Subject: Low mobile base for moving goods between work cells

We equip assembly plants and laboratories, and our customers' aisles are too tight for ordinary trolleys. We need a low mobile base on four steer-and-drive wheel modules, with a brushless hub motor in each wheel. It must drive straight, slide sideways and spin on the spot, and never pause to wind its wheels back. We expect to sell 100 bases a year, at a middle price.

It carries 200 kg, set down from above on a flat top. The load's centre lies within 30 mm of the middle and up to 250 mm above the top. Floors are smooth, with ramps to 5 % and door sills to 5 mm. Fully laden it should reach 2 m/s, stop within 2.5 m and not tip while driving. It must stay put on a ramp with the power off. Each wheel module must bear 1,500 N upward and 800 N sideways from the floor.

Please stay within 850 mm long, 650 mm wide, 420 mm high and 60 kg unladen. Our chargers are for 48 V batteries, and a charge should last two hours of ordinary driving. IP20 will do for the body, but the floors are mopped, so the wheels need IP54.

People share the aisles. The base must stop by itself when someone comes close, and carry an emergency stop to IEC 60204-1, a small display and four buttons. Our fleet computer commands it by WLAN. Battery, fuses and wheel module screws must be reachable without taking the top off.

Our works machines, welds, prints and assembles. Regular suppliers cast, forge, mould, stamp, bend sheet, cut gears, coat and build electronics.

**Design reasoning**

## What a high 200 kg load does to four wheels

The base comes to about 52 kg, so 252 kg rolls on four 130 mm wheels.

- **Tipping.** The load's centre may be 618 mm above the floor. With the base's own centre at about 190 mm, the joint centre is 530 mm up and 24 mm off the middle. The steering axes stand 320 mm apart, so it tips sideways at 9.81 × (160 − 24)/530 = 2.5 m/s², and at 2.0 on a 5 % slope. I limit the drives to 1.5 m/s².
- **Wheel load.** At that limit on the slope, the weight acts 131 mm off the middle. If that is towards a corner, the wheel there carries 2,470 N × (1/4 + 131 × √(1/640² + 1/960²)) = 1,225 N. The 1,500 N rating covers it on an even floor.
- **Travel torque.** Accelerating up the ramp takes 252 × (1.5 + 0.49)/4 = 125 N a wheel, or 8.2 N m. On a 5 mm sill the axle stands 25 mm behind the edge, so the 730 N on the most laden wheel asks for 18.3 N m.
- **Steering torque.** Turning on the spot under 1,500 N, the 24 mm flat of the tread scrubs with about 0.7 × 1,500 × 6 mm = 6.3 N m.

| Axis | Needs | Motor × ratio | Gives, after losses |
|---|---|---|---|
| Travel | 8.2 N m; 18.3 on a sill | 1 N m, 3 peak × 10 | 9 N m, 27 peak |
| Steering | 6.3 N m, briefly | 0.75 N m, 1.7 peak × 9 | 6 N m, 13.5 peak |

## Four choices that shape the module

| Choice | Taken | Alternative | Why it loses |
|---|---|---|---|
| Hub drive | 60 × 18 motor with planetary gear | Gearless motor filling the hub | Scaled by diameter² × length, (83/60)² × 44/18 gives 4.7 N m and three times that, 14, at the peak; a sill needs 18.3 |
| Wheel support | Fork with two 7 mm legs | One plain 7 mm leg | 1,500 N × 37.5 mm + 800 N × 138.5 mm = 167 N m; on 79 × 7 mm that is 259 MPa, almost the yield of 6061-T6 |
| Steering gear | Stepped planets | Plain planetary, 9:1 | With a 120-tooth ring its sun has 15 teeth, 9 mm across: no room for a cable |
| Cable to the wheel | Slip ring on the steering axis | Loop of cable | Must be unwound after a few turns |

## A wheel built from the motor outward

The 60 mm stator sits in a 72 mm housing. Round it come the hub's 82 mm ring gear seat, the 96 mm barrel, the 114 mm rim and 8 mm of tread. That settles the 130 mm wheel.

The axle is held at both ends, so the planet carrier stands still and the ring gear turns the hub: 120/12 = 10:1. Gear axle, carrier posts, motor housing and cable axle are screwed into one fixed beam. The sun's 12 teeth have a profile shift of 0.35 against undercut.

Two 6806 bearings stand 51 mm apart. The side load's moment, 800 × 65 mm = 52 N m, adds 1,020 N to half of 1,500 N. The worse bearing sees 1,770 N, against a static rating of about 2.9 kN.

The axle slides up into open slots in the legs, whose round ends carry the weight. An open aluminium slot would take the peak torque on short, soft edges, so a 3 mm steel plate let into each leg grips the axle's flats and closes the slot.

## A steering head with a hole through it

The sun and pinions have 30 teeth, the planet wheels 60 and the ring 120: 1 + 2 × 4 = 9:1. The sun keeps a 13 mm bore. A 12 mm tube turns inside it with the fork, carries the cable and drives the slip ring. One crossed-roller bearing, 70 × 86 × 8, takes weight and tilt; the side load tilts it with 800 N × 157 mm = 126 N m. Two magnetic rings give the rotor's and the output's angle to one ring-shaped driver board.

The wide head hangs under the deck. Only the motor pot with its cap, slip ring and plug passes through, which keeps the deck's top at 205 mm.

## Deck, pedestal and hood

A 180 mm tube carries the platform to a 10 mm deck. Half the payload, 1,000 N × 150 mm, bends 535 mm of plate at 17 MPa; the thickness also leaves room for M4 threads 7 mm deep. The hood carries no payload, so it is 2 mm sheet. Each side of its lid has a service cover that slides out under the platform.

## Making 400 modules and 100 bodies

| Pieces | Material | Process and what it asks |
|---|---|---|
| Fork, side cover | 6061-T6 | Milled; inside corners get cutter radii |
| Housings, flanges, shields, discs, caps, hub, rim | 6061-T6 | Turned, then drilled or milled; hub, hub cover and rim anodised |
| Suns, planets, pinions | 16MnCr5 | Hobbed, case-hardened, seats ground; teeth need run-out |
| Ring gears, shafts | 42CrMo4 | Turned pre-hardened; rings broached right through |
| Steering carrier and its plate | 42CrMo4 | Turned, pin holes reamed |
| Axles, torque plates | 42CrMo4 | Turned or milled, nickel-plated |
| Cable tube; magnet holder | 304; brass | Turned |
| Tread | TPU | Moulded onto the rim |
| Gaskets and slot seal; mat | NBR; EPDM | Cut from sheet |
| Deck, platform; pedestal | 6061-T6 | Laser-cut; sawn and faced |
| Skirts, sill, lid, covers, strips | 5052-H32 | Laser-cut, rolled where curved; hood welded |
| Control panel | ABS | Thermoformed, 3° draft |
| Side blocks, display frame | PETG | Printed; too few for a mould |
| Driver and sensor boards | FR4 | Etched and populated |

A cast fork would still need its slots, pilot and faces machined, so at 400 a year I mill it whole. Motors, bearings, seals, slip rings, scanners, battery and the other electrical units are bought.

## Power, leads and stopping

A 48 V 12 Ah battery feeds a 100 A fuse, a contactor and a distribution box. Each travel driver sits behind its fork's side cover. Motor and sensor leads reach it through the hollow axle; one 6 mm cable goes on through the fork and the 9 mm tube. The slip ring's power ways carry 25 A, against a 22 A peak.

The modules have no holding brakes. When the stop button or a scanner trips, the wheels brake, turn to point at the base's middle, and the contactor drops after 2 s. A supercapacitor feeds the same stop if the battery fails: ½ × 1.1 F × (42² − 26²) = 600 J. But if the 24 V converter fails on the move, the drivers go dead and the base rolls on. The wheels need spring-applied brakes, strong enough for the ramp but too weak to tip the load; room for them may cost a wider module.

## Assembly and tyre changes

Build the hub motor, close it in the hub and screw on the treaded rim. Build the steering head, screw the fork under it, slide in the wheel, then fit plates, nuts, driver and cover. Screw the pedestal and four modules to the deck, add the electrics, hood and scanners, then the service covers, side blocks and platform.

A module comes off by six M5 screws and its leads. The phase leads are soldered, so a tyre is changed at the bench, where three jacking screws push it off.

## Check against the brief

| Target | Verdict |
|---|---|
| 850 × 650 × 420 mm | Met as drawn: 769 × 563 × 368, over bumpers and side blocks; to be checked with feet and lower scanners |
| 60 kg | Estimated at 52 kg, which leaves 8 kg for wheel brakes and feet; to be weighed |
| 200 kg without tipping | Met by calculation on even floors: limit 2.0 m/s² on the ramp, driven at 1.5; sills at speed to be tested |
| 1,500 N and 800 N a module | Wheel bearings hold by calculation; whole module to be tested |
| 2 m/s | Met: 330 rpm gives 2.25 m/s |
| Stop in 2.5 m | 2.25²/(2 × 1.5) = 1.7 m plus reaction; to be tested |
| Ramps, sills | Torque met on ramps and on sills taken squarely; grip, and sills taken at a slant, to be tested |
| No winding back | Met: steering is endless on all four driven wheels, which also gives straight, sideways and on-the-spot driving |
| Stay put unpowered | Not yet met if the 24 V converter fails, as the wheels then don't park; slope pulls 124 N, parked tyres hold an estimated 700 N; to be tested |
| Two hours | 576 Wh allows 288 W on average; to be tested |
| 48 V charging | Socket at the rear, for 10 A; not yet shown to suit your chargers, whose end voltage, current and plug we must ask for |
| IP20, wheels IP54 | IP20 not yet met: a 12.5 mm ball passes the 27 mm gap between sill rib and deck, and the deck's 14 mm notches; both need covers. Wheel seals fitted; to be tested |
| Stop for people, emergency stop | Not yet met for someone lying on the floor, nor if the 24 V converter fails; two scanners and a button, stop category 1; the button is drawn white on white, but IEC 60204-1 wants red on yellow; to be tested |
| Display, four buttons, WLAN | Met |
| Service with the top on | Met: four screws a side |
| 100 a year | Met: no process needs a larger run |
| Middle price | Not costed; to be worked out before release |

These trade-offs remain, with what each still needs:

- The narrow track lets about 52 × 160/113 = 74 kg on the platform's side edge tip an empty base. It is no seat or step, but will be used as one. Fixed feet outside the wheels on all sides, just clear of ramps and sills, must catch it; their reach and strength have to be worked out.
- There is no suspension, so a hollow or a sill can unload a wheel and, at the drives' limit, push another past 1,500 N. Two diagonal wheels, 577 mm apart, may carry it all, so the module's test must go beyond 2,470 × (1/2 + 131/577) = 1,796 N.
- The scanners look out more than 310 mm above the floor and miss low objects. To see someone who has fallen, they must look out below 200 mm; their view past wheels and feet has to be worked out.

Open points, not yet in the model that follows:

- Wheel brakes, feet, lower scanners, covers for the deck's gaps and the stop button's colours hold up its release.
- So do the module's test at the higher load, the costing and your chargers' data.

design.py (build123d, millimetres) builds the pieces and their assembly, and ends with product, the parts list, where each made piece names the folder of its shop programs. Its other words: bodies: what moves as one, the first standing still; joins: how the copies of a body hold; joints: a tree, each at 0 in the pose drawn; couples: gears, screws, belts and cables; rolls: how it runs on the floor; cables: drawn only; order: each copy with the way it comes from, and how far; show: about six seconds of the product at work; along: threaded on before the wire is fixed; carries: the load of its use; yearly: how many are made in a year; spec: the ratings, loads, sizes and flows of such a product; drives: what moves each axis; tools: tool points with their payload. Part 1 of 3:

FILE: design.py
"""Mobile base on four steer-and-drive wheel modules: a geared hub motor in a fork under a hollow steering actuator."""
import math
from collections import namedtuple

from build123d import *


# A row of like holes from top to bottom. kind: drill, flat, ream, tap, blind ream, blind tap. sink: the mouth's chamfer or countersink.
Holes = namedtuple("Holes", "kind d at top bottom sink", defaults=(0,))
Gear = namedtuple("Gear", "teeth shift bottom top")
Bearing = namedtuple("Bearing", "bore outside width inner_ring")


def polar(radius, *angles):
    return [(radius * math.cos(math.radians(a)), radius * math.sin(math.radians(a))) for a in angles]


def circle_of(count, radius, first=0):
    return polar(radius, *(first + 360 * k / count for k in range(count)))


def four(x, y):
    return [(-x, -y), (x, -y), (-x, y), (x, y)]


def both_sides(half):
    return [*half, *((-p[0], *p[1:]) for p in reversed(half))]


def tapered(half, top, knee, tip, corner, blend):
    """Straight sides that taper from the knee to a round tip about the axle."""
    lean = math.atan2(half, knee) - math.asin(tip / math.hypot(half, knee))
    return [(0, -tip / math.sin(lean), -tip), *both_sides([(half, knee, -blend), (half, top, -corner)])]


# Outlines are lists of (x, y), turned sections lists of (diameter, height); a third number is a chamfer, or a radius if negative.
# ---------------------------------------------------------------- fits and standard parts
PRESS, SLIP, K6, H7, LEAD = 0.03, 0.05, 0.01, 0.02, 0.3
PITCH = {2: 0.4, 2.5: 0.45, 3: 0.5, 4: 0.7, 5: 0.8}
CORE = {2: 1.6, 2.5: 2.05, 3: 2.5, 4: 3.3, 5: 4.2}
CAP_HEAD = {2: (3.8, 1.5), 2.5: (4.5, 2), 3: (5.5, 2.5), 4: (7, 3), 5: (8.5, 4)}  # ISO 4762: head, key
SUNK_HEAD = {3: (6.72, 2), 4: (8.96, 2.5), 5: (11.2, 3)}  # ISO 10642: head, key
B686, B6800, B6704 = Bearing(6, 13, 5, 8.2), Bearing(10, 19, 5, 12.9), Bearing(20, 27, 4, 22.4)
B6806, CROSSED = Bearing(30, 42, 7, 33.8), Bearing(70, 86, 8, 77)
GEAR_MODULE, PRESSURE_ANGLE, BACKLASH = 0.6, 20, 0.04
PLANET_PIN, NEEDLE_D, THRUST = 6, 10, 0.5
BOARD_T, LEAD_HOLE, GASKET_T, WAVE_T, WAVE_PRELOAD = 1.6, 1.7, 1, 0.6, 0.3

# ---------------------------------------------------------------- layout
TRACK, WHEELBASE = 320, 480
WHEEL_D, WHEEL_W, TREAD_EDGE = 130, 30, 3
AXLE_Z, FORK_TOP_Z = WHEEL_D / 2, 146
STATIONS = four(TRACK / 2, WHEELBASE / 2)
SIDES = ["front left", "front right", "rear left", "rear right"]
HEADINGS = [-56, -47, -29, -29]  # the way each side cover faces
WHEEL_TURN = 36

# ---------------------------------------------------------------- steering unit; heights from the fork's top face
FLANGE_D, HEAD_D, COLLAR_D, GEAR_BORE, POT_D = 130, 104, 106, 100, 82
HEAD_BOTTOM, HOUSING_BOTTOM, FLANGE_BOTTOM, SEAM, FLANGE_TOP = 4, 8, 34, 41, 49
CROSSED_AT, RING_AT, POST_TOP, PLATE_T = 7, 17, 30, 3
CROSSED_TOP = CROSSED_AT + CROSSED.width
POT_FLOOR, POT_TOP, STEER_BOARD_AT, SHIELD_TOP, CAP_TOP = 36.5, 56, 61, 62, 70
STEER_STATOR_D, STEER_STACK, STEER_BEARINGS = 68, (40, 50), (35, 51)
SEAM_GASKET_D, SEAM_GASKET_T, SEAM_GAP = 124, 2, 1.6
# 9:1 = 1 + (60 / 30) x (120 / 30)
STEER_SUN, STEER_WHEEL = Gear(30, 0, 24, 30), Gear(60, 0, 24.5, 29.4)
STEER_PINION, STEER_RING = Gear(30, 0, RING_AT, 24.5), Gear(120, 0, RING_AT, 24)
STEER_ORBIT = GEAR_MODULE * (STEER_SUN.teeth + STEER_WHEEL.teeth) / 2
CARRIER_BOTTOM, CARRIER_TOP, STEER_BAY = 9, RING_AT - THRUST, 19.5
DISC_D, DISC_T, FORK_PILOT = 94, 3.7, 36
# Retainer and output disc stop short of their mates, so that their screws nip the output bearing; the disc is faced to the bearing's measured width
RETAINER_TOP, DISC_TOP = HOUSING_BOTTOM - 0.2, CARRIER_BOTTOM - 0.04
TUBE_D, TUBE_BORE, TUBE_SEAT, TUBE_NECK, TUBE_TOP, ENCODER_AT = 12, 9, 11.5, 11, 65, 58
# Multi-pole encoder rings, whose fields die away within a pole's length: inside, outside, top; radius of the chip that reads them
OUTPUT_TRACKS, OUTPUT_SENSOR_R = (TUBE_NECK, 29, 59.7), 11.2
ROTOR_TRACK, ROTOR_SENSOR_R = (35.2, 41.2, 59.4), 19.1
# The slip ring stands on the cap; two dogs on its rotor lie in a slot across the cable tube
SLIP_RING_D, SLIP_RING_PILOT, SLIP_RING_AT, SLIP_RING_TOP, SLIP_RING_EXIT, SLIP_RING_SEAT = 30, 16, 72, 106, 100, 46
DOG_SLOT, DOG_FLOOR = 3.2, 62.5
SOCKET_R, SOCKET_ANGLE, PLUG_TOP = 24, -38, 96
STEER_BOARD_D, STEER_BOARD_BORE = 67, 13
CAP_WINDOW = (20, 13, 3.2)
SHIELD_RELIEF = (30, 8.6, 80, 57.5)  # radius, width, arc, floor
STEER_PHASES = [(x, 26.5) for x in (8, 0, -8)]
POT_POCKET = (32, 66, STEER_BEARINGS[0] + B6704.width, POT_FLOOR)  # inside, outside, top, floor

MOUNT_R = 58.5
MOUNT_BOLTS = polar(MOUNT_R, 18, 90, 162, 198, 270, 342)
MOUNT_DOWEL, MOUNT_DOWEL_AT = polar(MOUNT_R, 54), FLANGE_TOP - 5  # lets the module into the deck one way only
FLANGE_SCREWS = polar(56, 120, 300)
RETAINER_SCREWS = circle_of(6, 47, 30)
FORK_BOLTS, FORK_DOWEL = circle_of(6, 27, 30), polar(27, 180)
STEER_PINS, STEER_POSTS = circle_of(3, STEER_ORBIT), circle_of(3, 28, 60)
CAP_SCREWS, STEER_BOARD_SCREWS = circle_of(4, 37.5), circle_of(3, 30, 30)
SLIP_RING_EARS, SLIP_RING_ANGLE = circle_of(2, 19.5), SOCKET_ANGLE + 90
SLIP_RING_SCREWS = circle_of(2, SLIP_RING_EARS[0][0], SLIP_RING_ANGLE)

GEAR_HOUSING = [(CROSSED.outside, HOUSING_BOTTOM, LEAD), (HEAD_D, HOUSING_BOTTOM, LEAD), (HEAD_D, 28), (COLLAR_D, 28, LEAD), (COLLAR_D, FLANGE_BOTTOM),
                (FLANGE_D, FLANGE_BOTTOM, 0.5), (FLANGE_D, SEAM, LEAD), (GEAR_BORE, SEAM, 0.5), (GEAR_BORE, RING_AT), (81, RING_AT), (81, CROSSED_TOP), (CROSSED.outside, CROSSED_TOP)]
GEAR_HOUSING_HOLES = [Holes("tap", 5, MOUNT_BOLTS, SEAM, FLANGE_BOTTOM, 5.4), Holes("tap", 3, FLANGE_SCREWS, SEAM, FLANGE_BOTTOM, 3.4)]
GEAR_HOUSING_WEB_HOLES = [Holes("drill", 3.4, RETAINER_SCREWS, RING_AT, HOUSING_BOTTOM)]
MOUNTING_FLANGE = [(24.5, FLANGE_BOTTOM), (76, FLANGE_BOTTOM, 0.5), (76, 38), (GEAR_BORE - SLIP, 38, 0.5), (GEAR_BORE - SLIP, SEAM), (SEAM_GASKET_D, SEAM, LEAD),
                   (SEAM_GASKET_D, SEAM + SEAM_GAP), (FLANGE_D, SEAM + SEAM_GAP, LEAD), (FLANGE_D, FLANGE_TOP, 0.5), (POT_D, FLANGE_TOP), (POT_D, POT_TOP, LEAD),
                   (STEER_STATOR_D, POT_TOP, 0.5), (STEER_STATOR_D, STEER_STACK[0]), (POT_POCKET[1], STEER_STACK[0]), POT_POCKET[1:3],
                   (B6704.outside + H7, POT_POCKET[2], LEAD), (B6704.outside + H7, STEER_BEARINGS[0]), (24.5, STEER_BEARINGS[0])]
MOUNTING_FLANGE_HOLES = [Holes("drill", 5.5, MOUNT_BOLTS, FLANGE_TOP, SEAM), Holes("drill", 3.4, FLANGE_SCREWS, FLANGE_TOP, SEAM, SUNK_HEAD[3][0]),
                         Holes("blind tap", 3, CAP_SCREWS, POT_TOP, POT_TOP - 7, 3.3), Holes("blind ream", 3.98, MOUNT_DOWEL, FLANGE_TOP, MOUNT_DOWEL_AT, 4.6)]
RETAINER = [(81, HEAD_BOTTOM), (HEAD_D, HEAD_BOTTOM, 1), (HEAD_D, RETAINER_TOP, LEAD), (CROSSED.outside + 0.1, RETAINER_TOP, LEAD),
            (CROSSED.outside + 0.1, CROSSED_AT), (81, CROSSED_AT)]
RETAINER_HOLES = [Holes("drill", 3.4, RETAINER_SCREWS, HEAD_BOTTOM, RETAINER_TOP, SUNK_HEAD[3][0])]
OUTPUT_DISC = [(24, -2, 1), (FORK_PILOT - SLIP, -2, 0.5), (FORK_PILOT - SLIP, 0), (DISC_D, 0, 0.5), (DISC_D, DISC_T, LEAD), (75, DISC_T), (75, CROSSED_AT),
               (CROSSED.bore - SLIP, CROSSED_AT), (CROSSED.bore - SLIP, DISC_TOP, 0.5), (24, DISC_TOP, LEAD)]
OUTPUT_DISC_HOLES = [Holes("drill", 5.5, FORK_BOLTS, DISC_TOP, 0), Holes("drill", 4.2, FORK_DOWEL, DISC_TOP, 0, 4.8)]
CARRIER = [(10, CARRIER_BOTTOM, LEAD), (CROSSED.bore + K6, CARRIER_BOTTOM, 0.5), (CROSSED.bore + K6, CROSSED_TOP), (75, CROSSED_TOP), (75, CARRIER_TOP), (68, CARRIER_TOP),
           (68, POST_TOP), (44, POST_TOP), (44, CARRIER_TOP), (TUBE_SEAT, CARRIER_TOP, LEAD), (TUBE_SEAT, 10.5), (10, 10.5)]
CARRIER_HOLES = [Holes("ream", PLANET_PIN - PRESS, STEER_PINS, CARRIER_TOP, CARRIER_BOTTOM, 6.5), Holes("blind tap", 3, STEER_POSTS, POST_TOP, POST_TOP - 6, 3.4)]
CARRIER_FACE_HOLES = [Holes("tap", 5, FORK_BOLTS, CARRIER_BOTTOM, CARRIER_TOP, 5.4),
                      Holes("blind ream", 3.98, FORK_DOWEL, CARRIER_BOTTOM, CARRIER_BOTTOM + 7, 4.6)]
CARRIER_PLATE = [(24, POST_TOP, LEAD), (68, POST_TOP, LEAD), (68, POST_TOP + PLATE_T, LEAD), (24, POST_TOP + PLATE_T, LEAD)]
CARRIER_PLATE_HOLES = [Holes("ream", PLANET_PIN + 0.03, STEER_PINS, POST_TOP + PLATE_T, POST_TOP), Holes("drill", 3.4, STEER_POSTS, POST_TOP + PLATE_T, POST_TOP, SUNK_HEAD[3][0])]
SUN_SHANK, SUN_BORE, SUN_END, PINION_SEAT, STEER_ROTOR_BORE = 16, 13, 49, 14, 30
SUN_RELIEF = 0.2  # each sun is gripped under its rotor only, and passes free under the bearing's journal


def tip_d(gear):
    return GEAR_MODULE * (gear.teeth + 2 + 2 * gear.shift)


def ring_bore(gear):
    return GEAR_MODULE * (gear.teeth - 1.7 + 2 * gear.shift)


def plain_ring(bore, outside, bottom, top, inside_edge=0, outside_edge=0):
    return [(bore, bottom, inside_edge), (outside, bottom, outside_edge), (outside, top, outside_edge), (bore, top, inside_edge)]


STEER_SUN_BLANK = [(SUN_BORE, STEER_SUN.bottom, LEAD), (tip_d(STEER_SUN), STEER_SUN.bottom, LEAD), (tip_d(STEER_SUN), STEER_SUN.top), (SUN_SHANK + PRESS, STEER_SUN.top),
                   (SUN_SHANK + PRESS, SUN_END, 0.5), (SUN_BORE, SUN_END)]
STEER_WHEEL_BLANK = plain_ring(PINION_SEAT, tip_d(STEER_WHEEL), STEER_WHEEL.bottom, STEER_WHEEL.top, LEAD)
STEER_PINION_BLANK = [(NEEDLE_D, RING_AT, LEAD), (tip_d(STEER_PINION), RING_AT), (tip_d(STEER_PINION), STEER_PINION.top), (PINION_SEAT + PRESS, STEER_PINION.top),
                      (PINION_SEAT + PRESS, STEER_WHEEL.top, LEAD), (NEEDLE_D, STEER_WHEEL.top, LEAD)]
STEER_RING_BLANK = plain_ring(ring_bore(STEER_RING), GEAR_BORE - SLIP, RING_AT, STEER_RING.top, 0, 0.5)
STEER_RING_HOLES = [Holes("tap", 3, RETAINER_SCREWS, RING_AT, STEER_RING.top, 3.3)]
STEER_SHAFT = [(SUN_SHANK + SUN_RELIEF, STEER_BEARINGS[0], LEAD), (B6704.bore + K6, STEER_BEARINGS[0], LEAD), (B6704.bore + K6, POT_POCKET[2]), (22, POT_POCKET[2]),
               (22, STEER_STACK[0]), (32, STEER_STACK[0]), (32, STEER_STACK[0] + 1), (STEER_ROTOR_BORE - SLIP, STEER_STACK[0] + 1), (STEER_ROTOR_BORE - SLIP, STEER_STACK[1], 0.5),
               (22, STEER_STACK[1]), (22, STEER_BEARINGS[1]), (B6704.bore + K6, STEER_BEARINGS[1]), (B6704.bore + K6, 57.5, LEAD), (SUN_BORE, 57.5), (SUN_BORE, SUN_END),
               (SUN_SHANK, SUN_END), (SUN_SHANK, STEER_STACK[0] + 1), (SUN_SHANK + SUN_RELIEF, STEER_STACK[0] + 0.5)]
STEER_SPRING_AT = STEER_BEARINGS[1] + B6704.width
STEER_SHIELD = [(B6704.outside + H7, STEER_BEARINGS[1], LEAD), (32, STEER_BEARINGS[1], LEAD), (32, 53.5), (STEER_STATOR_D - SLIP, 53.5, 0.5), (STEER_STATOR_D - SLIP, POT_TOP),
                (POT_D, POT_TOP, LEAD), (POT_D, SHIELD_TOP, LEAD), (70, SHIELD_TOP), (70, STEER_BOARD_AT), (54, STEER_BOARD_AT), (54, 56.5), (24.5, 56.5),
                (24.5, STEER_SPRING_AT + WAVE_T), (B6704.outside + H7, STEER_SPRING_AT + WAVE_T)]
STEER_SHIELD_HOLES = [Holes("drill", 3.4, CAP_SCREWS, SHIELD_TOP, POT_TOP), Holes("drill", 3.4, STEER_PHASES, SHIELD_RELIEF[3], 53.5),
                      Holes("blind tap", 2, STEER_BOARD_SCREWS, STEER_BOARD_AT, STEER_BOARD_AT - 4.2, 2.3)]
TOP_CAP = [(68, STEER_BOARD_AT + 0.2), (69.8, STEER_BOARD_AT + 0.2, LEAD), (69.8, SHIELD_TOP), (POT_D, SHIELD_TOP, LEAD), (POT_D, CAP_TOP, 0.5), (SLIP_RING_SEAT, CAP_TOP),
           (SLIP_RING_SEAT, SLIP_RING_AT, LEAD), (SLIP_RING_PILOT + 0.1, SLIP_RING_AT, LEAD), (SLIP_RING_PILOT + 0.1, CAP_TOP - 2), (68, CAP_TOP - 2)]
TOP_CAP_HOLES = [Holes("drill", 3.4, CAP_SCREWS, CAP_TOP, SHIELD_TOP), Holes("tap", 3, SLIP_RING_SCREWS, SLIP_RING_AT, CAP_TOP - 2)]
CABLE_TUBE = [(TUBE_BORE, 10.5, LEAD), (TUBE_SEAT + PRESS, 10.5, LEAD), (TUBE_SEAT + PRESS, RING_AT), (TUBE_D, RING_AT), (TUBE_D, ENCODER_AT),
              (TUBE_NECK - SLIP, ENCODER_AT), (TUBE_NECK - SLIP, TUBE_TOP, LEAD), (TUBE_BORE, TUBE_TOP, LEAD)]

# ---------------------------------------------------------------- travel unit; along the axle from the tread's middle toward the side cover
RIM_D, BARREL_D, HUB_FLANGE_D, HUB_COVER_D, BOSS_D = 114, 96, 113, 98, 79
RIM_BACK, HUB_FACE, STEP_FACE, BOSS_FACE = -17, 20, 25, 33
HUB_BORE, RING_SEAT, RING_SHRINK, WHEEL_BEARING_AT, END_FLOAT, HUB_FLOOR = 83, 82, 0.09, 22, 0.2, 30
SEAL_BORE, SEAL_D, SEAL_AT, SEAL_W = 17, 23, 30.2, 3
AXLE_THREAD, AXLE_FLATS, THREAD_FROM, STUB_END, CABLE_END = 12, 8.5, 41.5, 55, 50
LEG_INSIDE, LEG_OUTSIDE, AXLE_FLAT = 34, 41, AXLE_FLATS / 2 - SLIP
# 10:1 = 120 / 12 with the carrier standing still
TRAVEL_SUN, TRAVEL_PLANET, TRAVEL_RING = Gear(12, 0.35, -17.5, -9), Gear(54, -0.35, -17.5, -9.6), Gear(120, -0.35, -17.5, -9.5)
TRAVEL_ORBIT = GEAR_MODULE * (TRAVEL_SUN.teeth + TRAVEL_PLANET.teeth) / 2
TRAVEL_STATOR_D, TRAVEL_STACK, TRAVEL_ROTOR_BORE = 60, (-2.5, 15.5), 22
MOTOR_D, POST_END, MOTOR_FRONT, MOTOR_BACK, AXLE_PLATE, TRAVEL_BAY = 72, -18, -9, 19, 21.5, 17.5
FRONT_BEARING_AT, REAR_BEARING_AT, MAGNET_AT, MAGNET_D, MAGNET_T = -8, 8, 14.5, 6, 2.5
SHAFT_END = REAR_BEARING_AT + B686.width
RIM_SCREW_R = 52
RIM_SCREWS, JACK_HOLES, HUB_SCREWS = circle_of(6, RIM_SCREW_R), circle_of(3, RIM_SCREW_R, 44), circle_of(6, 45, 30)
SCALLOP_R, HUB_SCREW_SEAT = 4.5, 22
TRAVEL_PINS, TRAVEL_POSTS, MOTOR_SCREWS = circle_of(3, TRAVEL_ORBIT), circle_of(3, 29, 60), circle_of(4, 33, 45)
SENSOR_SCREWS, SENSOR_D, SENSOR_FLAT, SENSOR_T = circle_of(2, 7.6), 20.4, 5.5, 1
HUB_POCKET = (48, 74)
O_RING, O_GROOVE = (80, 1.5), (80.6, 16.5, 18.5)  # bore, cord; root, from, to
# Two pins stand in the hub's bore as keys; the ring gear's keyways find them before it reaches its seat
RING_KEY_AT, RING_KEY_R, KEYWAY_W, KEYWAY_FLOOR = -11.5, 39.3, 4.1, 39
LEAD_NOTCH, LEAD_NOTCH_FLOOR, SHIELD_END = (7, 8.3, 1.6), 15, 23  # notch: width, floor, corner
HOLDER_FLATS = 8


def wheel_seats(way):
    """Seal bore and bearing seat of the hub or its cover, from the outside in."""
    back = WHEEL_BEARING_AT + B6806.width
    seats = [(SEAL_D, BOSS_FACE, LEAD), (SEAL_D, SEAL_AT), (20, SEAL_AT), (20, back + 0.4), (38, back + 0.4), (38, back), (B6806.outside - 0.02, back),
             (B6806.outside - 0.02, WHEEL_BEARING_AT, 0.5)]
    return [(d, way * a, *edge) for d, a, *edge in seats]


HUB = [wheel_seats(-1)[0], (BOSS_D, -BOSS_FACE, -1.5), (BOSS_D, -STEP_FACE), (BARREL_D - 2 * SLIP, -STEP_FACE, 1), (BARREL_D - 2 * SLIP, WHEEL_W / 2), (HUB_FLANGE_D, WHEEL_W / 2, LEAD),
       (HUB_FLANGE_D, HUB_FACE, 0.5), (HUB_BORE, HUB_FACE, 0.7), (HUB_BORE, RING_KEY_AT + 1.5), (RING_SEAT, RING_KEY_AT + 0.5), (RING_SEAT, TRAVEL_RING.bottom),
       (HUB_POCKET[1], TRAVEL_RING.bottom), (HUB_POCKET[1], -WHEEL_BEARING_AT), *wheel_seats(-1)[:0:-1]]
HUB_HOLES = [Holes("drill", 4.5, RIM_SCREWS, HUB_FACE, WHEEL_W / 2), Holes("blind tap", 3, HUB_SCREWS, HUB_FACE, HUB_FACE - 7, 3.3),
             Holes("tap", 3, JACK_HOLES, HUB_FACE, WHEEL_W / 2, 3.3)]  # screws in the jacking holes push a worn tyre off
RING_KEY_HOLES = [Holes("ream", 3.98, [(0, RING_KEY_AT)], way * BARREL_D / 2, way * RING_KEY_R) for way in (1, -1)]
HUB_COVER = [wheel_seats(1)[-1], (77, WHEEL_BEARING_AT), (77, 15), (HUB_BORE - SLIP, 15, 0.5), (HUB_BORE - SLIP, HUB_FACE), (HUB_COVER_D, HUB_FACE, LEAD), (HUB_COVER_D, STEP_FACE, LEAD),
             (BOSS_D, STEP_FACE), (BOSS_D, BOSS_FACE, -1.5), *wheel_seats(1)[:-1]]
HUB_COVER_HOLES = [Holes("drill", 3.4, HUB_SCREWS, HUB_FACE, STEP_FACE), Holes("flat", 5.8, HUB_SCREWS, STEP_FACE, HUB_SCREW_SEAT)]
RIM = [(BARREL_D, RIM_BACK, 0.5), (RIM_D, RIM_BACK, 0.5), (RIM_D, WHEEL_W / 2), (BARREL_D, WHEEL_W / 2, 0.7)]
RIM_HOLES = [Holes("blind tap", 4, RIM_SCREWS, WHEEL_W / 2, WHEEL_W / 2 - 8.5, 4.4)]
TREAD = plain_ring(RIM_D, WHEEL_D, -WHEEL_W / 2, WHEEL_W / 2, 0, -TREAD_EDGE)


def axle_stub(way, end):
    """Bearing journal, seal land and M12 x 1 thread of either axle, from its plate outward."""
    shoulder = WHEEL_BEARING_AT - END_FLOAT / 2
    steps = [(33, AXLE_PLATE), (33, shoulder), (B6806.bore - K6, shoulder), (B6806.bore - K6, 28.7, 0.5), (SEAL_BORE, 28.7), (SEAL_BORE, LEG_INSIDE, 0.5),
             (AXLE_THREAD, LEG_INSIDE), (AXLE_THREAD, end, 0.8)]
    return [(d, way * a, *edge) for d, a, *edge in steps]


GEAR_AXLE = [(0, -STUB_END), *axle_stub(-1, STUB_END)[::-1], (68, -AXLE_PLATE, 0.5), (68, POST_END, LEAD), (0, POST_END)]
GEAR_AXLE_HOLES = [Holes("ream", PLANET_PIN - PRESS, TRAVEL_PINS, -AXLE_PLATE, POST_END), Holes("drill", 4.5, TRAVEL_POSTS, -AXLE_PLATE, POST_END)]
BELL_D, BELL_FLOOR, AXLE_BORE = 25, 26, 6.5
CABLE_AXLE = [(BELL_D, MOTOR_BACK, 0.5), (MOTOR_D, MOTOR_BACK), (MOTOR_D, 17, LEAD), (75, 17, LEAD), (75, AXLE_PLATE, LEAD), *axle_stub(1, CABLE_END), (AXLE_BORE, CABLE_END, 0.5),
              (AXLE_BORE, BELL_FLOOR, 2.5), (BELL_D, BELL_FLOOR)]
CABLE_AXLE_HOLES = [Holes("drill", 3.4, MOTOR_SCREWS, AXLE_PLATE, MOTOR_BACK)]
MOTOR_POCKET = (24, 58, FRONT_BEARING_AT + B6800.width, -6)
MOTOR_HOUSING = [(46, POST_END), (68, POST_END), (68, MOTOR_FRONT), (MOTOR_D - SLIP, MOTOR_FRONT, LEAD), (MOTOR_D - SLIP, MOTOR_BACK, 0.5), (TRAVEL_STATOR_D, MOTOR_BACK, 0.5),
                 (TRAVEL_STATOR_D, TRAVEL_STACK[0]), (MOTOR_POCKET[1], TRAVEL_STACK[0]), MOTOR_POCKET[1:3], (B6800.outside + H7, MOTOR_POCKET[2], LEAD),
                 (B6800.outside + H7, FRONT_BEARING_AT), (16, FRONT_BEARING_AT), (16, MOTOR_FRONT), (46, MOTOR_FRONT)]
MOTOR_FRONT_HOLES = [Holes("ream", PLANET_PIN + 0.03, TRAVEL_PINS, MOTOR_FRONT, MOTOR_POCKET[3], 6.5), Holes("blind tap", 4, TRAVEL_POSTS, POST_END, POST_END + 7.7, 4.4)]
MOTOR_BACK_HOLES = [Holes("blind tap", 3, MOTOR_SCREWS, MOTOR_BACK, MOTOR_BACK - 6.5, 3.3)]
TRAVEL_SHANK, TRAVEL_SHANK_END = 6, 3.5
TRAVEL_SUN_BLANK = [(0, TRAVEL_SUN.bottom), (tip_d(TRAVEL_SUN), TRAVEL_SUN.bottom, LEAD), (tip_d(TRAVEL_SUN), TRAVEL_SUN.top), (TRAVEL_SHANK + PRESS, TRAVEL_SUN.top),
                    (TRAVEL_SHANK + PRESS, TRAVEL_SHANK_END, 0.5), (0, TRAVEL_SHANK_END)]
TRAVEL_PLANET_BLANK = plain_ring(NEEDLE_D, tip_d(TRAVEL_PLANET), TRAVEL_PLANET.bottom, TRAVEL_PLANET.top, LEAD)
TRAVEL_RING_BLANK = plain_ring(ring_bore(TRAVEL_RING), RING_SEAT + RING_SHRINK, TRAVEL_RING.bottom, TRAVEL_RING.top, 0, 0.5)
TRAVEL_SHAFT = [(0, FRONT_BEARING_AT), (B6800.bore + K6 / 2, FRONT_BEARING_AT, LEAD), (B6800.bore + K6 / 2, MOTOR_POCKET[2]), (12.5, MOTOR_POCKET[2]), (12.5, TRAVEL_STACK[0]),
                (24, TRAVEL_STACK[0]), (24, TRAVEL_STACK[0] + 1), (TRAVEL_ROTOR_BORE - SLIP, TRAVEL_STACK[0] + 1), (TRAVEL_ROTOR_BORE - SLIP, REAR_BEARING_AT - 1, 0.5),
                (8, REAR_BEARING_AT - 1), (8, REAR_BEARING_AT), (B686.bore + K6 / 2, REAR_BEARING_AT), (B686.bore + K6 / 2, SHAFT_END, LEAD), (0, SHAFT_END)]
SUN_SOCKET = [Holes("flat", TRAVEL_SHANK + SUN_RELIEF, [(0, 0)], FRONT_BEARING_AT, TRAVEL_STACK[0], 6.8),
              Holes("blind ream", TRAVEL_SHANK, [(0, 0)], FRONT_BEARING_AT, TRAVEL_SHANK_END)]
HOLDER_SOCKET = [Holes("blind tap", 3, [(0, 0)], SHAFT_END, SHAFT_END - 5, 3.4)]
HOLDER_STUD = 4.4
MAGNET_HOLDER = [(0, SHAFT_END - HOLDER_STUD), (3, SHAFT_END - HOLDER_STUD, 0.4), (3, SHAFT_END), (8, SHAFT_END), (8, SHAFT_END + 1), (9.5, SHAFT_END + 1),
                 (9.5, MAGNET_AT + MAGNET_T), (0, MAGNET_AT + MAGNET_T)]
MAGNET_HOLDER_HOLES = [Holes("flat", MAGNET_D + 0.1, [(0, 0)], MAGNET_AT + MAGNET_T, MAGNET_AT)]
HOLDER_RELIEF = (2.3, SHAFT_END - 1.3, SHAFT_END)
END_SHIELD = [(B686.outside + H7, REAR_BEARING_AT, LEAD), (20.5, REAR_BEARING_AT, 0.5), (20.5, 17), (28, 17, LEAD), (28, MOTOR_BACK), (BELL_D + 0.04, MOTOR_BACK),
              (BELL_D + 0.04, SHIELD_END, 0.5), (21.4, SHIELD_END), (21.4, MOTOR_BACK), (10.5, MOTOR_BACK), (10.5, SHAFT_END + WAVE_T), (B686.outside + H7, SHAFT_END + WAVE_T)]
END_SHIELD_HOLES = [Holes("blind tap", 2, SENSOR_SCREWS, MOTOR_BACK, MOTOR_BACK - 3.7)]

# ---------------------------------------------------------------- fork and side cover; heights from the axle
FORK_TOP, BRIDGE_UNDER, FORK_HALF, FORK_KNEE, FORK_TIP = FORK_TOP_Z - AXLE_Z, 73.5, 39.5, 24, 19
FORK_LEG = tapered(FORK_HALF, FORK_TOP, FORK_KNEE, FORK_TIP, 0, 6)
GUSSET_TOP, GUSSET_FOOT, GUSSET_INSIDE, FORK_EDGE = 19, 26, 34, 0.8
FORK_ARCH = both_sides([(LEG_INSIDE, -FORK_TIP - 1), (LEG_INSIDE, GUSSET_FOOT, -10), (GUSSET_TOP, BRIDGE_UNDER, -3.2)])
FORK_CORNER = 10.5
RIB_HALF, RIB_UNDER, STEP_FROM, STEP_UNDER = 11.5, 67, 21, 62
AXLE_SLOT = both_sides([(AXLE_FLATS / 2 + 6, -FORK_TIP - 6), (AXLE_FLATS / 2, -15), (AXLE_FLATS / 2, 0)])
SLOT_RELIEFS, SLOT_RELIEF_R = both_sides([(3, 3.5)]), 1.6
# A steel plate, let into each leg, takes the wheel's torque from the axle's flats and closes the slot
TORQUE_HALF, TORQUE_UNDER, TORQUE_OVER, TORQUE_CORNER, TORQUE_T = 10, 10, 20, 4, 3
TORQUE_FLOOR, TORQUE_EYE = LEG_OUTSIDE - TORQUE_T, (2 * AXLE_FLAT + 0.03, AXLE_THREAD + 0.2, SLOT_RELIEF_R)
CHANNEL, CHANNEL_FLOOR = [(-5, -4.5, -4), (30, -4.5, -4), (30, 4.5, -4), (-5, 4.5, -4)], 68.2
PLUG_POCKET, PLUG_FLOOR = [(24, -7, -3.2), (37, -7, -3.2), (37, 7, -3.2), (24, 7, -3.2)], 64
LEG_WINDOW, WINDOW_FLOOR = both_sides([(9.5, PLUG_FLOOR, -2.6), (9.5, 76, -2.6)]), 33
PILOT_DEPTH = 2.3
COVER_HALF, COVER_TOP, COVER_KNEE, COVER_TIP, COVER_FACE, COVER_EDGE = 26.5, 78, 20, 15, 60, 0.6
COVER_BACK, COVER_STOP_R = LEG_OUTSIDE + 0.8, 2.8  # four stops round the screws set the gasket's squeeze
COVER = tapered(COVER_HALF, COVER_TOP, COVER_KNEE, COVER_TIP, 1, 10)
COVER_SCREWS, COVER_SCREW_SEAT = [(y, z) for z in (19, 65) for y in (-18.5, 18.5)], 55
COVER_ROOM = both_sides([(13, -13, -13), (13, 24, -3), (24.5, 24, -3.2), (24.5, 60, -3.2), (13, 60, -3), (13, 76, -3.2)])
COVER_WELL, COVER_FLOOR, WELL_FLOOR = both_sides([(13, -13, -13), (13, 30, -3.2)]), 54, 58
RESISTOR_SCREWS = [(0, 38), (0, 70)]
COVER_FACE_HOLES = [Holes("drill", 3.4, COVER_SCREWS, COVER_FACE, LEG_OUTSIDE), Holes("flat", 7, COVER_SCREWS, COVER_FACE, COVER_SCREW_SEAT)]
COVER_INSIDE_HOLES = [Holes("blind tap", 2, RESISTOR_SCREWS, COVER_FLOOR, COVER_FLOOR + 3.7)]
TRAVEL_BOARD_AT, BOSS_R = LEG_OUTSIDE + 3, 2.75
TRAVEL_BOARD = both_sides([(12, 12, -1), (12, 25, -4), (23.5, 25, -3), (23.5, 59, -3), (12, 59, -4), (12, 75.5, -3)])
TRAVEL_BOARD_SCREWS = [(y, z) for z in (28.5, 55.5) for y in (-20, 20)]
TRAVEL_PHASES, SENSOR_PLUG, RESISTOR_PLUG, TRAVEL_SOCKET = [(y, 20.5) for y in (-8, 0, 8)], (0, 15.3), (18.3, 47.5), (0, 71.5)
RESISTOR_HALF, RESISTOR_LEADS, LEAD_CROSSING = 10, 47, 32  # its leads loop round its end to their plug
FORK_SIDE_HOLES = [Holes("tap", 3, COVER_SCREWS[:2], LEG_OUTSIDE, LEG_INSIDE, 3.4), Holes("blind tap", 3, COVER_SCREWS[2:], LEG_OUTSIDE, LEG_INSIDE - 2, 3.4),
                   Holes("blind tap", 2, TRAVEL_BOARD_SCREWS, TRAVEL_BOARD_AT, TRAVEL_BOARD_AT - 4.5, 2.3)]
FORK_TOP_HOLES = [Holes("drill", 5.5, FORK_BOLTS, FORK_TOP, BRIDGE_UNDER), Holes("ream", 4.03, FORK_DOWEL, FORK_TOP, RIB_UNDER, 4.8)]
FORK_SPOT_FACES = [Holes("flat", 9.5, [p for p in FORK_BOLTS if abs(p[0]) > 1], STEP_UNDER, BRIDGE_UNDER)]
WASHER_T, NUT_T = 2, 6
SOCKET_H, PLUG_H = 9.9, 17.6  # Micro-Fit+, 2 x 4: header, and header with its plug
LOCK_HALF, LOCK_MOUTH, LOCK_BACK, LOCK_H = 4, -4.2, 2.6, 2  # Pico-Lock 2.0, 2 pins, entered from the side

# ---------------------------------------------------------------- base; heights from the floor
END_R, END_ARC, PLAN_FLAT, CORNER_R, HALF_LENGTH = 750, 14, 4, 110, 378  # the skirt's inside
CORNER_X = (END_R - CORNER_R) * math.sin(math.radians(END_ARC)) + PLAN_FLAT * math.cos(math.radians(END_ARC))
CORNER_Y = HALF_LENGTH - END_R + (END_R - CORNER_R) * math.cos(math.radians(END_ARC)) - PLAN_FLAT * math.sin(math.radians(END_ARC))
HALF_WIDTH = CORNER_X + CORNER_R
SHEET, SKIRT_BOTTOM, SKIRT_TOP, BUMPER_TOP, STRIP_TOP = 2, 143, 265, 155, 173
DECK_Z, DECK_T, DECK_GAP = FORK_TOP_Z + FLANGE_TOP, 10, 1
DECK_TOP = DECK_Z + DECK_T
DECK_FRONT, DECK_NOTCH = 42, (14, 80)  # room for the panel; notch for the steering lead: width, reach
PEDESTAL_D, PEDESTAL_WALL, PLATFORM_Z, PLATFORM_T, MAT_T = 180, 10, 353, 10, 5
HATCH_D, HATCH_FLATS, PEDESTAL_GAP, HATCH_SEAM = 350, 270, 1, 0.5
# A cover on each side, with its half of the hatch, slides out under the platform and bares battery, plugs, fuses and module screws
LID_OPENING = [(100, 60, -10), (30, 110, -10), (30, 222, -5), (66, 222, -5), (66, 308, -10), (249, 308, -60)]
SERVICE_COVER = [(HATCH_SEAM, 230), (58, 230, -5), (58, 318, -5), (263, 318, -70)]
WINDOW_HALF, WINDOW_TOP, WINDOW_DIP, DIP_OUTER, DIP_INNER = 215, 228, 207, 69, 35
RECESS_DEPTH, RECESS_HALF, PANEL_T, PANEL_DRAFT = 10, 199, 2, 3
PANEL_HALF, PANEL_BOTTOM, PANEL_TOP = 226, 163, 238
DISPLAY_W, DISPLAY_H, DISPLAY_Z = 78, 42, 237
DISPLAY_WINDOW = both_sides([(DISPLAY_W / 2, DISPLAY_Z - DISPLAY_H / 2), (DISPLAY_W / 2, DISPLAY_Z + DISPLAY_H / 2)])
SCREEN_W, SCREEN_H, SCREEN_AT, SCREEN_BEVEL, FRAME_FACE = 70, 38, 1.5, 2.5, SHEET + 1  # depths from the skirt's inner face
FRAME_BACK, FRAME_HALF, FRAME_TOP, DISPLAY_BACK = -4, 50, 24, -12
PANEL_NOTCH = both_sides([(41, 215.3, -3.2), (54, 224, -3.2), (54, PANEL_TOP + 10)])  # clears the display
STOP_AT, DISH_D, DISH_FLOOR_D, DISH_DEPTH, STOP_HOLE = (-145, 205), 42, 30, 9, 16
STOP_DEEP, STOP_NOTCH = 30, (24, 38)  # behind the dish: the switch; width and reach of the deck's notch
BUTTONS, BUTTON_HOLE = [(x, z) for z in (212, 190) for x in (144, 169)], 12
BLOCK_HALF, BLOCK_INSIDE, BLOCK_OUT, BLOCK_UNDER, BLOCK_CORNER, BLOCK_SEAM = 74, 19, 13, -3, 8, -2
PAD_RECESS, PAD_FOOT, PAD_FLAT, PAD_INSIDE, PAD_H = 30, 25, 13, -7, 1.5
SKIRT_GAP, STRIP_END = 0.2, BLOCK_HALF + 0.5
BLOCK_SCREWS, BLOCK_SCREW_Z = (-45, 45), 153
SKIRT_HOLES = [(-BLOCK_SCREWS[1], BLOCK_SCREW_Z)]
SILL_RIB_Z, SILL_RIB_W, CHARGE_Z = 158, 15, 235
PLATFORM_SCREWS, MAT_HOLE = circle_of(6, (PEDESTAL_D - PEDESTAL_WALL) / 2), 14
PEDESTAL_DOWELS, DOWEL_DEPTH = circle_of(2, (PEDESTAL_D - PEDESTAL_WALL) / 2, 30), 6
SCANNER_Y, SCANNER_W, SCANNER_H, SCANNER_EAR, SCANNER_LEAD, ANTENNA_Y = 275, 80, 80, 49, 25, 345
HATCH_POSTS, COVER_POSTS, SCANNER_POSTS, POST_FLATS, LID_HOLE = four(18, 125), four(257, 240), four(SCANNER_EAR, SCANNER_Y), 8, 5
POSTS = HATCH_POSTS + COVER_POSTS + SCANNER_POSTS
# Bought electrical units on the deck: centre, size
Unit = namedtuple("Unit", "x y wide long high")
BATTERY, DISTRIBUTOR, CONTROLLER = Unit(-176, 0, 140, 280, 52), Unit(135, 0, 64, 130, 36), Unit(222, -95, 70, 110, 32)
CONVERTER, CONTACTOR, FUSE, BUFFER = Unit(222, 45, 56, 74, 30), Unit(60, 165, 54, 44, 34), Unit(-62, 165, 56, 36, 40), Unit(0, 238, 56, 120, 36)
EAR, EAR_T = 12, 2


def ears(unit):
    across = (-50, 50) if unit is BATTERY else (0,)
    return [(x, way * (unit.long + EAR) / 2) for way in (-1, 1) for x in across]


def on_modules(points):
    return [(x + p.X, y + p.Y) for (x, y), turn in zip(STATIONS, HEADINGS) for p in (Vector(*point).rotate(Axis.Z, turn) for point in points)]


UNIT_SCREWS = [(u.x + x, u.y + y) for u in (BATTERY, DISTRIBUTOR, CONTROLLER, CONVERTER, CONTACTOR, FUSE, BUFFER) for x, y in ears(u)]
DECK_HOLES = [Holes("drill", 5.5, on_modules(MOUNT_BOLTS), DECK_T, 0), Holes("blind tap", 4, UNIT_SCREWS + POSTS, DECK_T, DECK_T - 7.1),
              Holes("blind ream", 4.1, PEDESTAL_DOWELS, DECK_T, DECK_T - DOWEL_DEPTH - 0.5, 4.8)]
DECK_UNDER_HOLES = [Holes("drill", 5.5, PLATFORM_SCREWS, 0, DECK_T, SUNK_HEAD[5][0]), Holes("drill", 4.2, on_modules(MOUNT_DOWEL), 0, DECK_T, 5)]
PEDESTAL_H, POST_H, POST_STUD = PLATFORM_Z - DECK_TOP, SKIRT_TOP - DECK_TOP, 6
PEDESTAL = plain_ring(PEDESTAL_D - 2 * PEDESTAL_WALL, PEDESTAL_D, 0, PEDESTAL_H)
PEDESTAL_HOLES = [Holes("blind tap", 5, PLATFORM_SCREWS, PEDESTAL_H, PEDESTAL_H - 12), Holes("blind tap", 5, PLATFORM_SCREWS, 0, 12),
                  Holes("blind ream", 3.98, PEDESTAL_DOWELS, 0, DOWEL_DEPTH, 4.6)]
PLATFORM_HOLES = [Holes("drill", 5.5, PLATFORM_SCREWS, PLATFORM_T, 0, SUNK_HEAD[5][0])]


# ================================================================ sketches and features that many pieces share
def eased(points):
    """The corners of an outline with their chamfers and radii: (start, point on the arc or None, end) for each."""
    out = []
    for k, (x, y, *edge) in enumerate(points):
        here, size = Vector(x, y), edge[0] if edge else 0
        back, on = ((Vector(*q[:2]) - here).normalized() for q in (points[k - 1], points[(k + 1) % len(points)]))
        half = math.radians(back.get_angle(on)) / 2
        reach = size if size >= 0 else -size / math.tan(half)
        middle = here - (back + on).normalized() * size * (1 / math.sin(half) - 1) if size < 0 else None
        out.append((here + back * reach, middle, here + on * reach))
    return out


def outline(points, plane=Plane.XY):
    corners = eased(points)
    with BuildSketch(plane) as sketch:
        with BuildLine():
            for (_, _, last), (start, middle, end) in zip(corners[-1:] + corners, corners):
                if (start - last).length > 1e-6:
                    Line(last, start)
                if middle is not None:
                    ThreePointArc(start, middle, end)
                elif (end - start).length > 1e-6:
                    Line(start, end)
        make_face()
    return sketch.sketch


def radii(section):
    return [(d / 2, *rest) for d, *rest in section]


def half_section(section):
    return outline(radii(section), Plane.XZ)


def turned(section):
    with BuildPart() as part:
        revolve(half_section(section), Axis.Z)
    return part.part


def prism(points, start, end, plane=Plane.XY, mode=Mode.ADD):
    extrude(outline(points, plane.offset(start)), end - start, dir=plane.z_dir, mode=mode)


def pilot(holes):
    """Diameter and full depth of the drill that goes before a tap or reamer."""
    depth = abs(holes.bottom - holes.top)
    if holes.kind.endswith("tap"):
        return CORE[holes.d], depth + 1.6 * PITCH[holes.d]
    return (round(holes.d - 0.2, 1), depth + 0.6) if holes.kind.endswith("ream") else (holes.d, depth)


def drill(rows, plane=Plane.XY):
    for holes in rows:
        depth, way = abs(holes.bottom - holes.top), math.copysign(1, holes.bottom - holes.top)
        mouth = [(holes.sink, 0), (holes.d, (holes.sink - holes.d) / 2)] if holes.sink else [(holes.d, 0)]
        core, deep = pilot(holes)
        floor = [(core, depth), (core, deep), (0, deep + 0.3 * core)] if holes.kind.startswith("blind") else [(0, depth)]
        tool = turned([(d, holes.top + way * z) for d, z in [(0, 0), *mouth, (holes.d, depth), *floor]])
        with Locations(*(plane.location * Pos(*p) for p in holes.at)):
            add(tool, mode=Mode.SUBTRACT)


def groove(inside, outside, start, end):
    revolve(half_section(plain_ring(inside, outside, start, end)), Axis.Z, mode=Mode.SUBTRACT)


def flank(gear, inner=False, count=3):
    """(radius, half angle) along an involute tooth from root to tip; for a ring gear, along the gap between two teeth."""
    pitch, angle = GEAR_MODULE * gear.teeth / 2, math.radians(PRESSURE_ANGLE)
    base = pitch * math.cos(angle)
    root, tip = (pitch + GEAR_MODULE * (gear.shift + k) for k in ((-1, 1.25) if inner else (-1.25, 1.05)))
    thick = GEAR_MODULE * (math.pi / 2 + 2 * gear.shift * math.tan(angle)) + (BACKLASH if inner else -BACKLASH)
    involute = lambda a: math.tan(a) - a
    steps = [root + (tip - root) * k / (count - 1) for k in range(count)]
    return [(r, math.degrees(thick / 2 / pitch + involute(angle) - involute(math.acos(min(base / r, 1))))) for r in steps]


def tooth_flanks(gear, inner=False, count=3):
    """Points on the rising and the falling flank of each tooth. An outer gear has a tooth on +X, and so has a ring."""
    middles = [360 * (k + inner / 2) / gear.teeth for k in range(gear.teeth)]
    return [[polar(r, middle + side * half)[0] for r, half in flank(gear, inner, count)[::-side]] for middle in middles for side in (-1, 1)]


def teeth(gear, inner=False):
    flanks = tooth_flanks(gear, inner, 5 if gear.teeth < 17 else 3)
    with BuildLine() as tooth:
        for points, following in zip(flanks[:2], flanks[1:]):
            for k in range(0, len(points) - 1, 2):
                ThreePointArc(*points[k:k + 3])
            Line(points[-1], following[0])
    with BuildSketch(Plane.XY.offset(gear.bottom - 1)) as sketch:
        make_face([edge for place in PolarLocations(0, gear.teeth).local_locations for edge in (place * tooth.wire()).edges()])
    return sketch.sketch


def hobbed(section, gear):
    with BuildPart() as part:
        revolve(half_section(section), Axis.Z)
        extrude(teeth(gear), 30, dir=(0, 0, 1), clean=False, mode=Mode.INTERSECT)
    return part.part


def discs(places, radius, height):
    with BuildSketch(Plane.XY.offset(height)) as sketch:
        with Locations(*places):
            Circle(radius)
    return sketch.sketch


def arc_slots(radius, width, arc, height, middles):
    with BuildSketch(Plane.XY.offset(height)) as sketch:
        for middle in middles:
            with BuildLine(mode=Mode.PRIVATE) as path:
                CenterArc((0, 0), radius, middle - arc / 2, arc)
            SlotArc(path.wire(), width)
    return sketch.sketch


def notch(size, reach, angle):
    """A radial notch, open to the outside."""
    width, floor, corner = size
    corners = [(floor, -width / 2, -corner), (reach, -width / 2, 0), (reach, width / 2, 0), (floor, width / 2, -corner)]
    return [(*tuple(Vector(x, y).rotate(Axis.Z, angle))[:2], edge) for x, y, edge in corners]


# ================================================================ steering unit
def make_gear_housing():
    with BuildPart() as part:
        revolve(half_section(GEAR_HOUSING), Axis.Z)
        drill(GEAR_HOUSING_HOLES + GEAR_HOUSING_WEB_HOLES)
    return part.part


def make_mounting_flange():
    with BuildPart() as part:
        revolve(half_section(MOUNTING_FLANGE), Axis.Z)
        groove(*POT_POCKET)
        drill(MOUNTING_FLANGE_HOLES)
    return part.part


def make_flange_gasket():
    return turned(plain_ring(SEAM_GASKET_D, FLANGE_D - 0.4, 0, SEAM_GASKET_T))


def make_bearing_retainer():
    with BuildPart() as part:
        revolve(half_section(RETAINER), Axis.Z)
        drill(RETAINER_HOLES)
    return part.part


def make_output_disc():
    with BuildPart() as part:
        revolve(half_section(OUTPUT_DISC), Axis.Z)
        drill(OUTPUT_DISC_HOLES)
    return part.part


def make_carrier():
    with BuildPart() as part:
        revolve(half_section(CARRIER), Axis.Z)
        extrude(discs(STEER_PINS, STEER_BAY, CARRIER_TOP), POST_TOP - CARRIER_TOP, mode=Mode.SUBTRACT)
        drill(CARRIER_HOLES + CARRIER_FACE_HOLES)
    return part.part


def make_carrier_plate():
    with BuildPart() as part:
        revolve(half_section(CARRIER_PLATE), Axis.Z)
        drill(CARRIER_PLATE_HOLES)
    return part.part


def make_steering_sun():
    return hobbed(STEER_SUN_BLANK, STEER_SUN)


def make_steering_planet():
    return hobbed(STEER_WHEEL_BLANK, STEER_WHEEL)


def make_steering_pinion():
    return hobbed(STEER_PINION_BLANK, STEER_PINION)


def make_steering_ring_gear():
    with BuildPart() as part:
        revolve(half_section(STEER_RING_BLANK), Axis.Z)
        drill(STEER_RING_HOLES)
        extrude(teeth(STEER_RING, inner=True), 10, dir=(0, 0, 1), clean=False, mode=Mode.SUBTRACT)
    return part.part


def make_steering_shaft():
    return turned(STEER_SHAFT)


def shield_reliefs():
    return arc_slots(*SHIELD_RELIEF, [90, 210, 330])


def make_steering_shield():
    with BuildPart() as part:
        revolve(half_section(STEER_SHIELD), Axis.Z)
        extrude(shield_reliefs(), 5, dir=(0, 0, 1), mode=Mode.SUBTRACT)
        drill(STEER_SHIELD_HOLES)
    return part.part


def cap_window():
    with BuildSketch(Plane.XY.offset(SLIP_RING_AT)) as sketch:
        with Locations(*polar(SOCKET_R + 1, SOCKET_ANGLE)):
            RectangleRounded(*CAP_WINDOW, rotation=SOCKET_ANGLE + 90)
    return sketch.sketch


def make_top_cap():
    with BuildPart() as part:
        revolve(half_section(TOP_CAP), Axis.Z)
        extrude(cap_window(), -5, mode=Mode.SUBTRACT)
        drill(TOP_CAP_HOLES)
    return part.part


def across_tube(width):
    return both_sides([(TUBE_D, -width / 2), (TUBE_D, width / 2)])


def make_cable_tube():
    with BuildPart() as part:
        revolve(half_section(CABLE_TUBE), Axis.Z)
        prism(across_tube(DOG_SLOT), DOG_FLOOR, TUBE_TOP, mode=Mode.SUBTRACT)
    return part.part


def make_steering_driver():
    with BuildPart() as part:
        with BuildSketch():
            Circle(STEER_BOARD_D / 2)
            Circle(STEER_BOARD_BORE / 2, mode=Mode.SUBTRACT)
        extrude(amount=BOARD_T)
        drill([Holes("drill", 2.2, STEER_BOARD_SCREWS, BOARD_T, 0), Holes("drill", LEAD_HOLE, STEER_PHASES, BOARD_T, 0)])
    return part.part

# ================================================================ fork and side cover
def fork_pockets():
    """The room for the wheel between the gussets, beside and under the cable rib: (outline, ceiling)."""
    box = lambda x1, y0, y1: [(x, y, -FORK_CORNER) for x, y in ((-LEG_INSIDE, y0), (x1, y0), (x1, y1), (-LEG_INSIDE, y1))]
    return [(box(LEG_INSIDE, -GUSSET_INSIDE, GUSSET_INSIDE), STEP_UNDER), (box(STEP_FROM, -GUSSET_INSIDE, GUSSET_INSIDE), RIB_UNDER),
            (box(LEG_INSIDE, RIB_HALF, GUSSET_INSIDE), BRIDGE_UNDER), (box(LEG_INSIDE, -GUSSET_INSIDE, -RIB_HALF), BRIDGE_UNDER)]


def axle_slot(plane=Plane.XY):
    """Its sides guide the axle in, and its round end takes the weight."""
    with BuildSketch(plane) as sketch:
        Circle((AXLE_THREAD + SLIP) / 2)
        Rectangle(AXLE_FLATS, 2 * AXLE_THREAD, mode=Mode.INTERSECT)
        Polygon(*AXLE_SLOT, align=None)
        with Locations(*SLOT_RELIEFS):
            Circle(SLOT_RELIEF_R)
    return sketch.sketch


def torque_outline(play=0):
    return both_sides([(TORQUE_HALF - play, y, play - TORQUE_CORNER) for y in (play - TORQUE_UNDER, TORQUE_OVER - play)])


def torque_eye():
    width, length, corner = TORQUE_EYE
    return both_sides([(width / 2, y, -corner) for y in (-length / 2, length / 2)])


def make_torque_plate():
    with BuildPart() as part:
        prism(torque_outline(SLIP / 2), 0, TORQUE_T)
        prism(torque_eye(), 0, TORQUE_T, mode=Mode.SUBTRACT)
    return part.part


def make_fork():
    with BuildPart() as part:
        prism(FORK_LEG, -LEG_OUTSIDE, LEG_OUTSIDE, Plane.YZ)
        chamfer([e for f in part.faces().filter_by(Axis.X) for e in f.edges() if e.center().Z < FORK_TOP - 1], FORK_EDGE)
        for way in (-1, 1):
            prism(FORK_ARCH, way * RIB_HALF, way * FORK_HALF, Plane.XZ, Mode.SUBTRACT)
        for pocket, ceiling in fork_pockets():
            prism(pocket, -FORK_TIP, ceiling, mode=Mode.SUBTRACT)
        extrude(axle_slot(Plane.YZ), LEG_OUTSIDE, both=True, mode=Mode.SUBTRACT)
        for way in (-1, 1):
            prism(torque_outline(), way * TORQUE_FLOOR, way * LEG_OUTSIDE, Plane.YZ, Mode.SUBTRACT)
        with BuildSketch(Plane.YZ.offset(LEG_OUTSIDE)):
            with Locations(*TRAVEL_BOARD_SCREWS):
                Circle(BOSS_R)
        extrude(amount=TRAVEL_BOARD_AT - LEG_OUTSIDE)
        extrude(discs([(0, 0)], FORK_PILOT / 2, FORK_TOP), -PILOT_DEPTH, mode=Mode.SUBTRACT)
        prism(CHANNEL, CHANNEL_FLOOR, FORK_TOP, mode=Mode.SUBTRACT)
        prism(PLUG_POCKET, PLUG_FLOOR, FORK_TOP, mode=Mode.SUBTRACT)
        prism(LEG_WINDOW, WINDOW_FLOOR, LEG_OUTSIDE, Plane.YZ, Mode.SUBTRACT)
        drill(FORK_TOP_HOLES + FORK_SPOT_FACES)
        drill(FORK_SIDE_HOLES, Plane.YZ)
    return part.part


def make_side_cover():
    with BuildPart() as part:
        prism(COVER, COVER_BACK, COVER_FACE)
        chamfer(part.faces().sort_by(Axis.Z)[-1].edges(), COVER_EDGE)
        extrude(discs(COVER_SCREWS, COVER_STOP_R, LEG_OUTSIDE), COVER_BACK - LEG_OUTSIDE)
        prism(COVER_ROOM, COVER_BACK, COVER_FLOOR, mode=Mode.SUBTRACT)
        prism(COVER_WELL, COVER_BACK, WELL_FLOOR, mode=Mode.SUBTRACT)
        drill(COVER_FACE_HOLES + COVER_INSIDE_HOLES)
    return part.part


def make_cover_gasket():
    with BuildPart() as part:
        prism(COVER, 0, GASKET_T)
        prism(COVER_ROOM, 0, GASKET_T, mode=Mode.SUBTRACT)
        drill([Holes("drill", 2 * COVER_STOP_R + 0.8, COVER_SCREWS, GASKET_T, 0)])
    return part.part


def make_slot_seal():
    """Bonded into the axle slot below the torque plate, as a seat for the side cover's gasket"""
    with BuildPart() as part:
        prism(both_sides([(AXLE_FLATS / 2, y) for y in (LEG_INSIDE, LEG_OUTSIDE)]), 0, COVER_TIP - TORQUE_UNDER)
    return part.part


def make_travel_driver():
    with BuildPart() as part:
        prism(TRAVEL_BOARD, 0, BOARD_T)
        drill([Holes("drill", 2.2, TRAVEL_BOARD_SCREWS, BOARD_T, 0), Holes("drill", LEAD_HOLE, TRAVEL_PHASES, BOARD_T, 0)])
    return part.part


# ================================================================ travel unit
def make_hub():
    with BuildPart() as part:
        revolve(half_section(HUB), Axis.Z)
        groove(*HUB_POCKET, -WHEEL_BEARING_AT, -HUB_FLOOR)
        drill(HUB_HOLES)
        drill(RING_KEY_HOLES, Plane.YZ)
    return part.part


def make_hub_cover():
    with BuildPart() as part:
        revolve(half_section(HUB_COVER), Axis.Z)
        groove(*HUB_POCKET, WHEEL_BEARING_AT, HUB_FLOOR)
        groove(O_GROOVE[0], HUB_BORE, *O_GROOVE[1:])
        extrude(discs(RIM_SCREWS, SCALLOP_R, HUB_FACE), STEP_FACE - HUB_FACE, mode=Mode.SUBTRACT)
        drill(HUB_COVER_HOLES)
    return part.part


def make_rim():
    with BuildPart() as part:
        revolve(half_section(RIM), Axis.Z)
        drill(RIM_HOLES)
    return part.part


def make_tread():
    return turned(TREAD)


def axle_flats():
    return [[(way * AXLE_FLAT, -8), (way * 9, -8), (way * 9, 8), (way * AXLE_FLAT, 8)] for way in (-1, 1)]


def make_gear_axle():
    with BuildPart() as part:
        revolve(half_section(GEAR_AXLE), Axis.Z)
        for flat in axle_flats():
            prism(flat, -LEG_INSIDE, -STUB_END, mode=Mode.SUBTRACT)
        drill(GEAR_AXLE_HOLES)
    return part.part


def make_cable_axle():
    with BuildPart() as part:
        revolve(half_section(CABLE_AXLE), Axis.Z)
        for flat in axle_flats():
            prism(flat, LEG_INSIDE, CABLE_END, mode=Mode.SUBTRACT)
        drill(CABLE_AXLE_HOLES)
    return part.part


def make_motor_housing():
    with BuildPart() as part:
        revolve(half_section(MOTOR_HOUSING), Axis.Z)
        groove(*MOTOR_POCKET)
        extrude(discs(TRAVEL_PINS, TRAVEL_BAY, POST_END), MOTOR_FRONT - POST_END, mode=Mode.SUBTRACT)
        drill(MOTOR_FRONT_HOLES + MOTOR_BACK_HOLES)
    return part.part
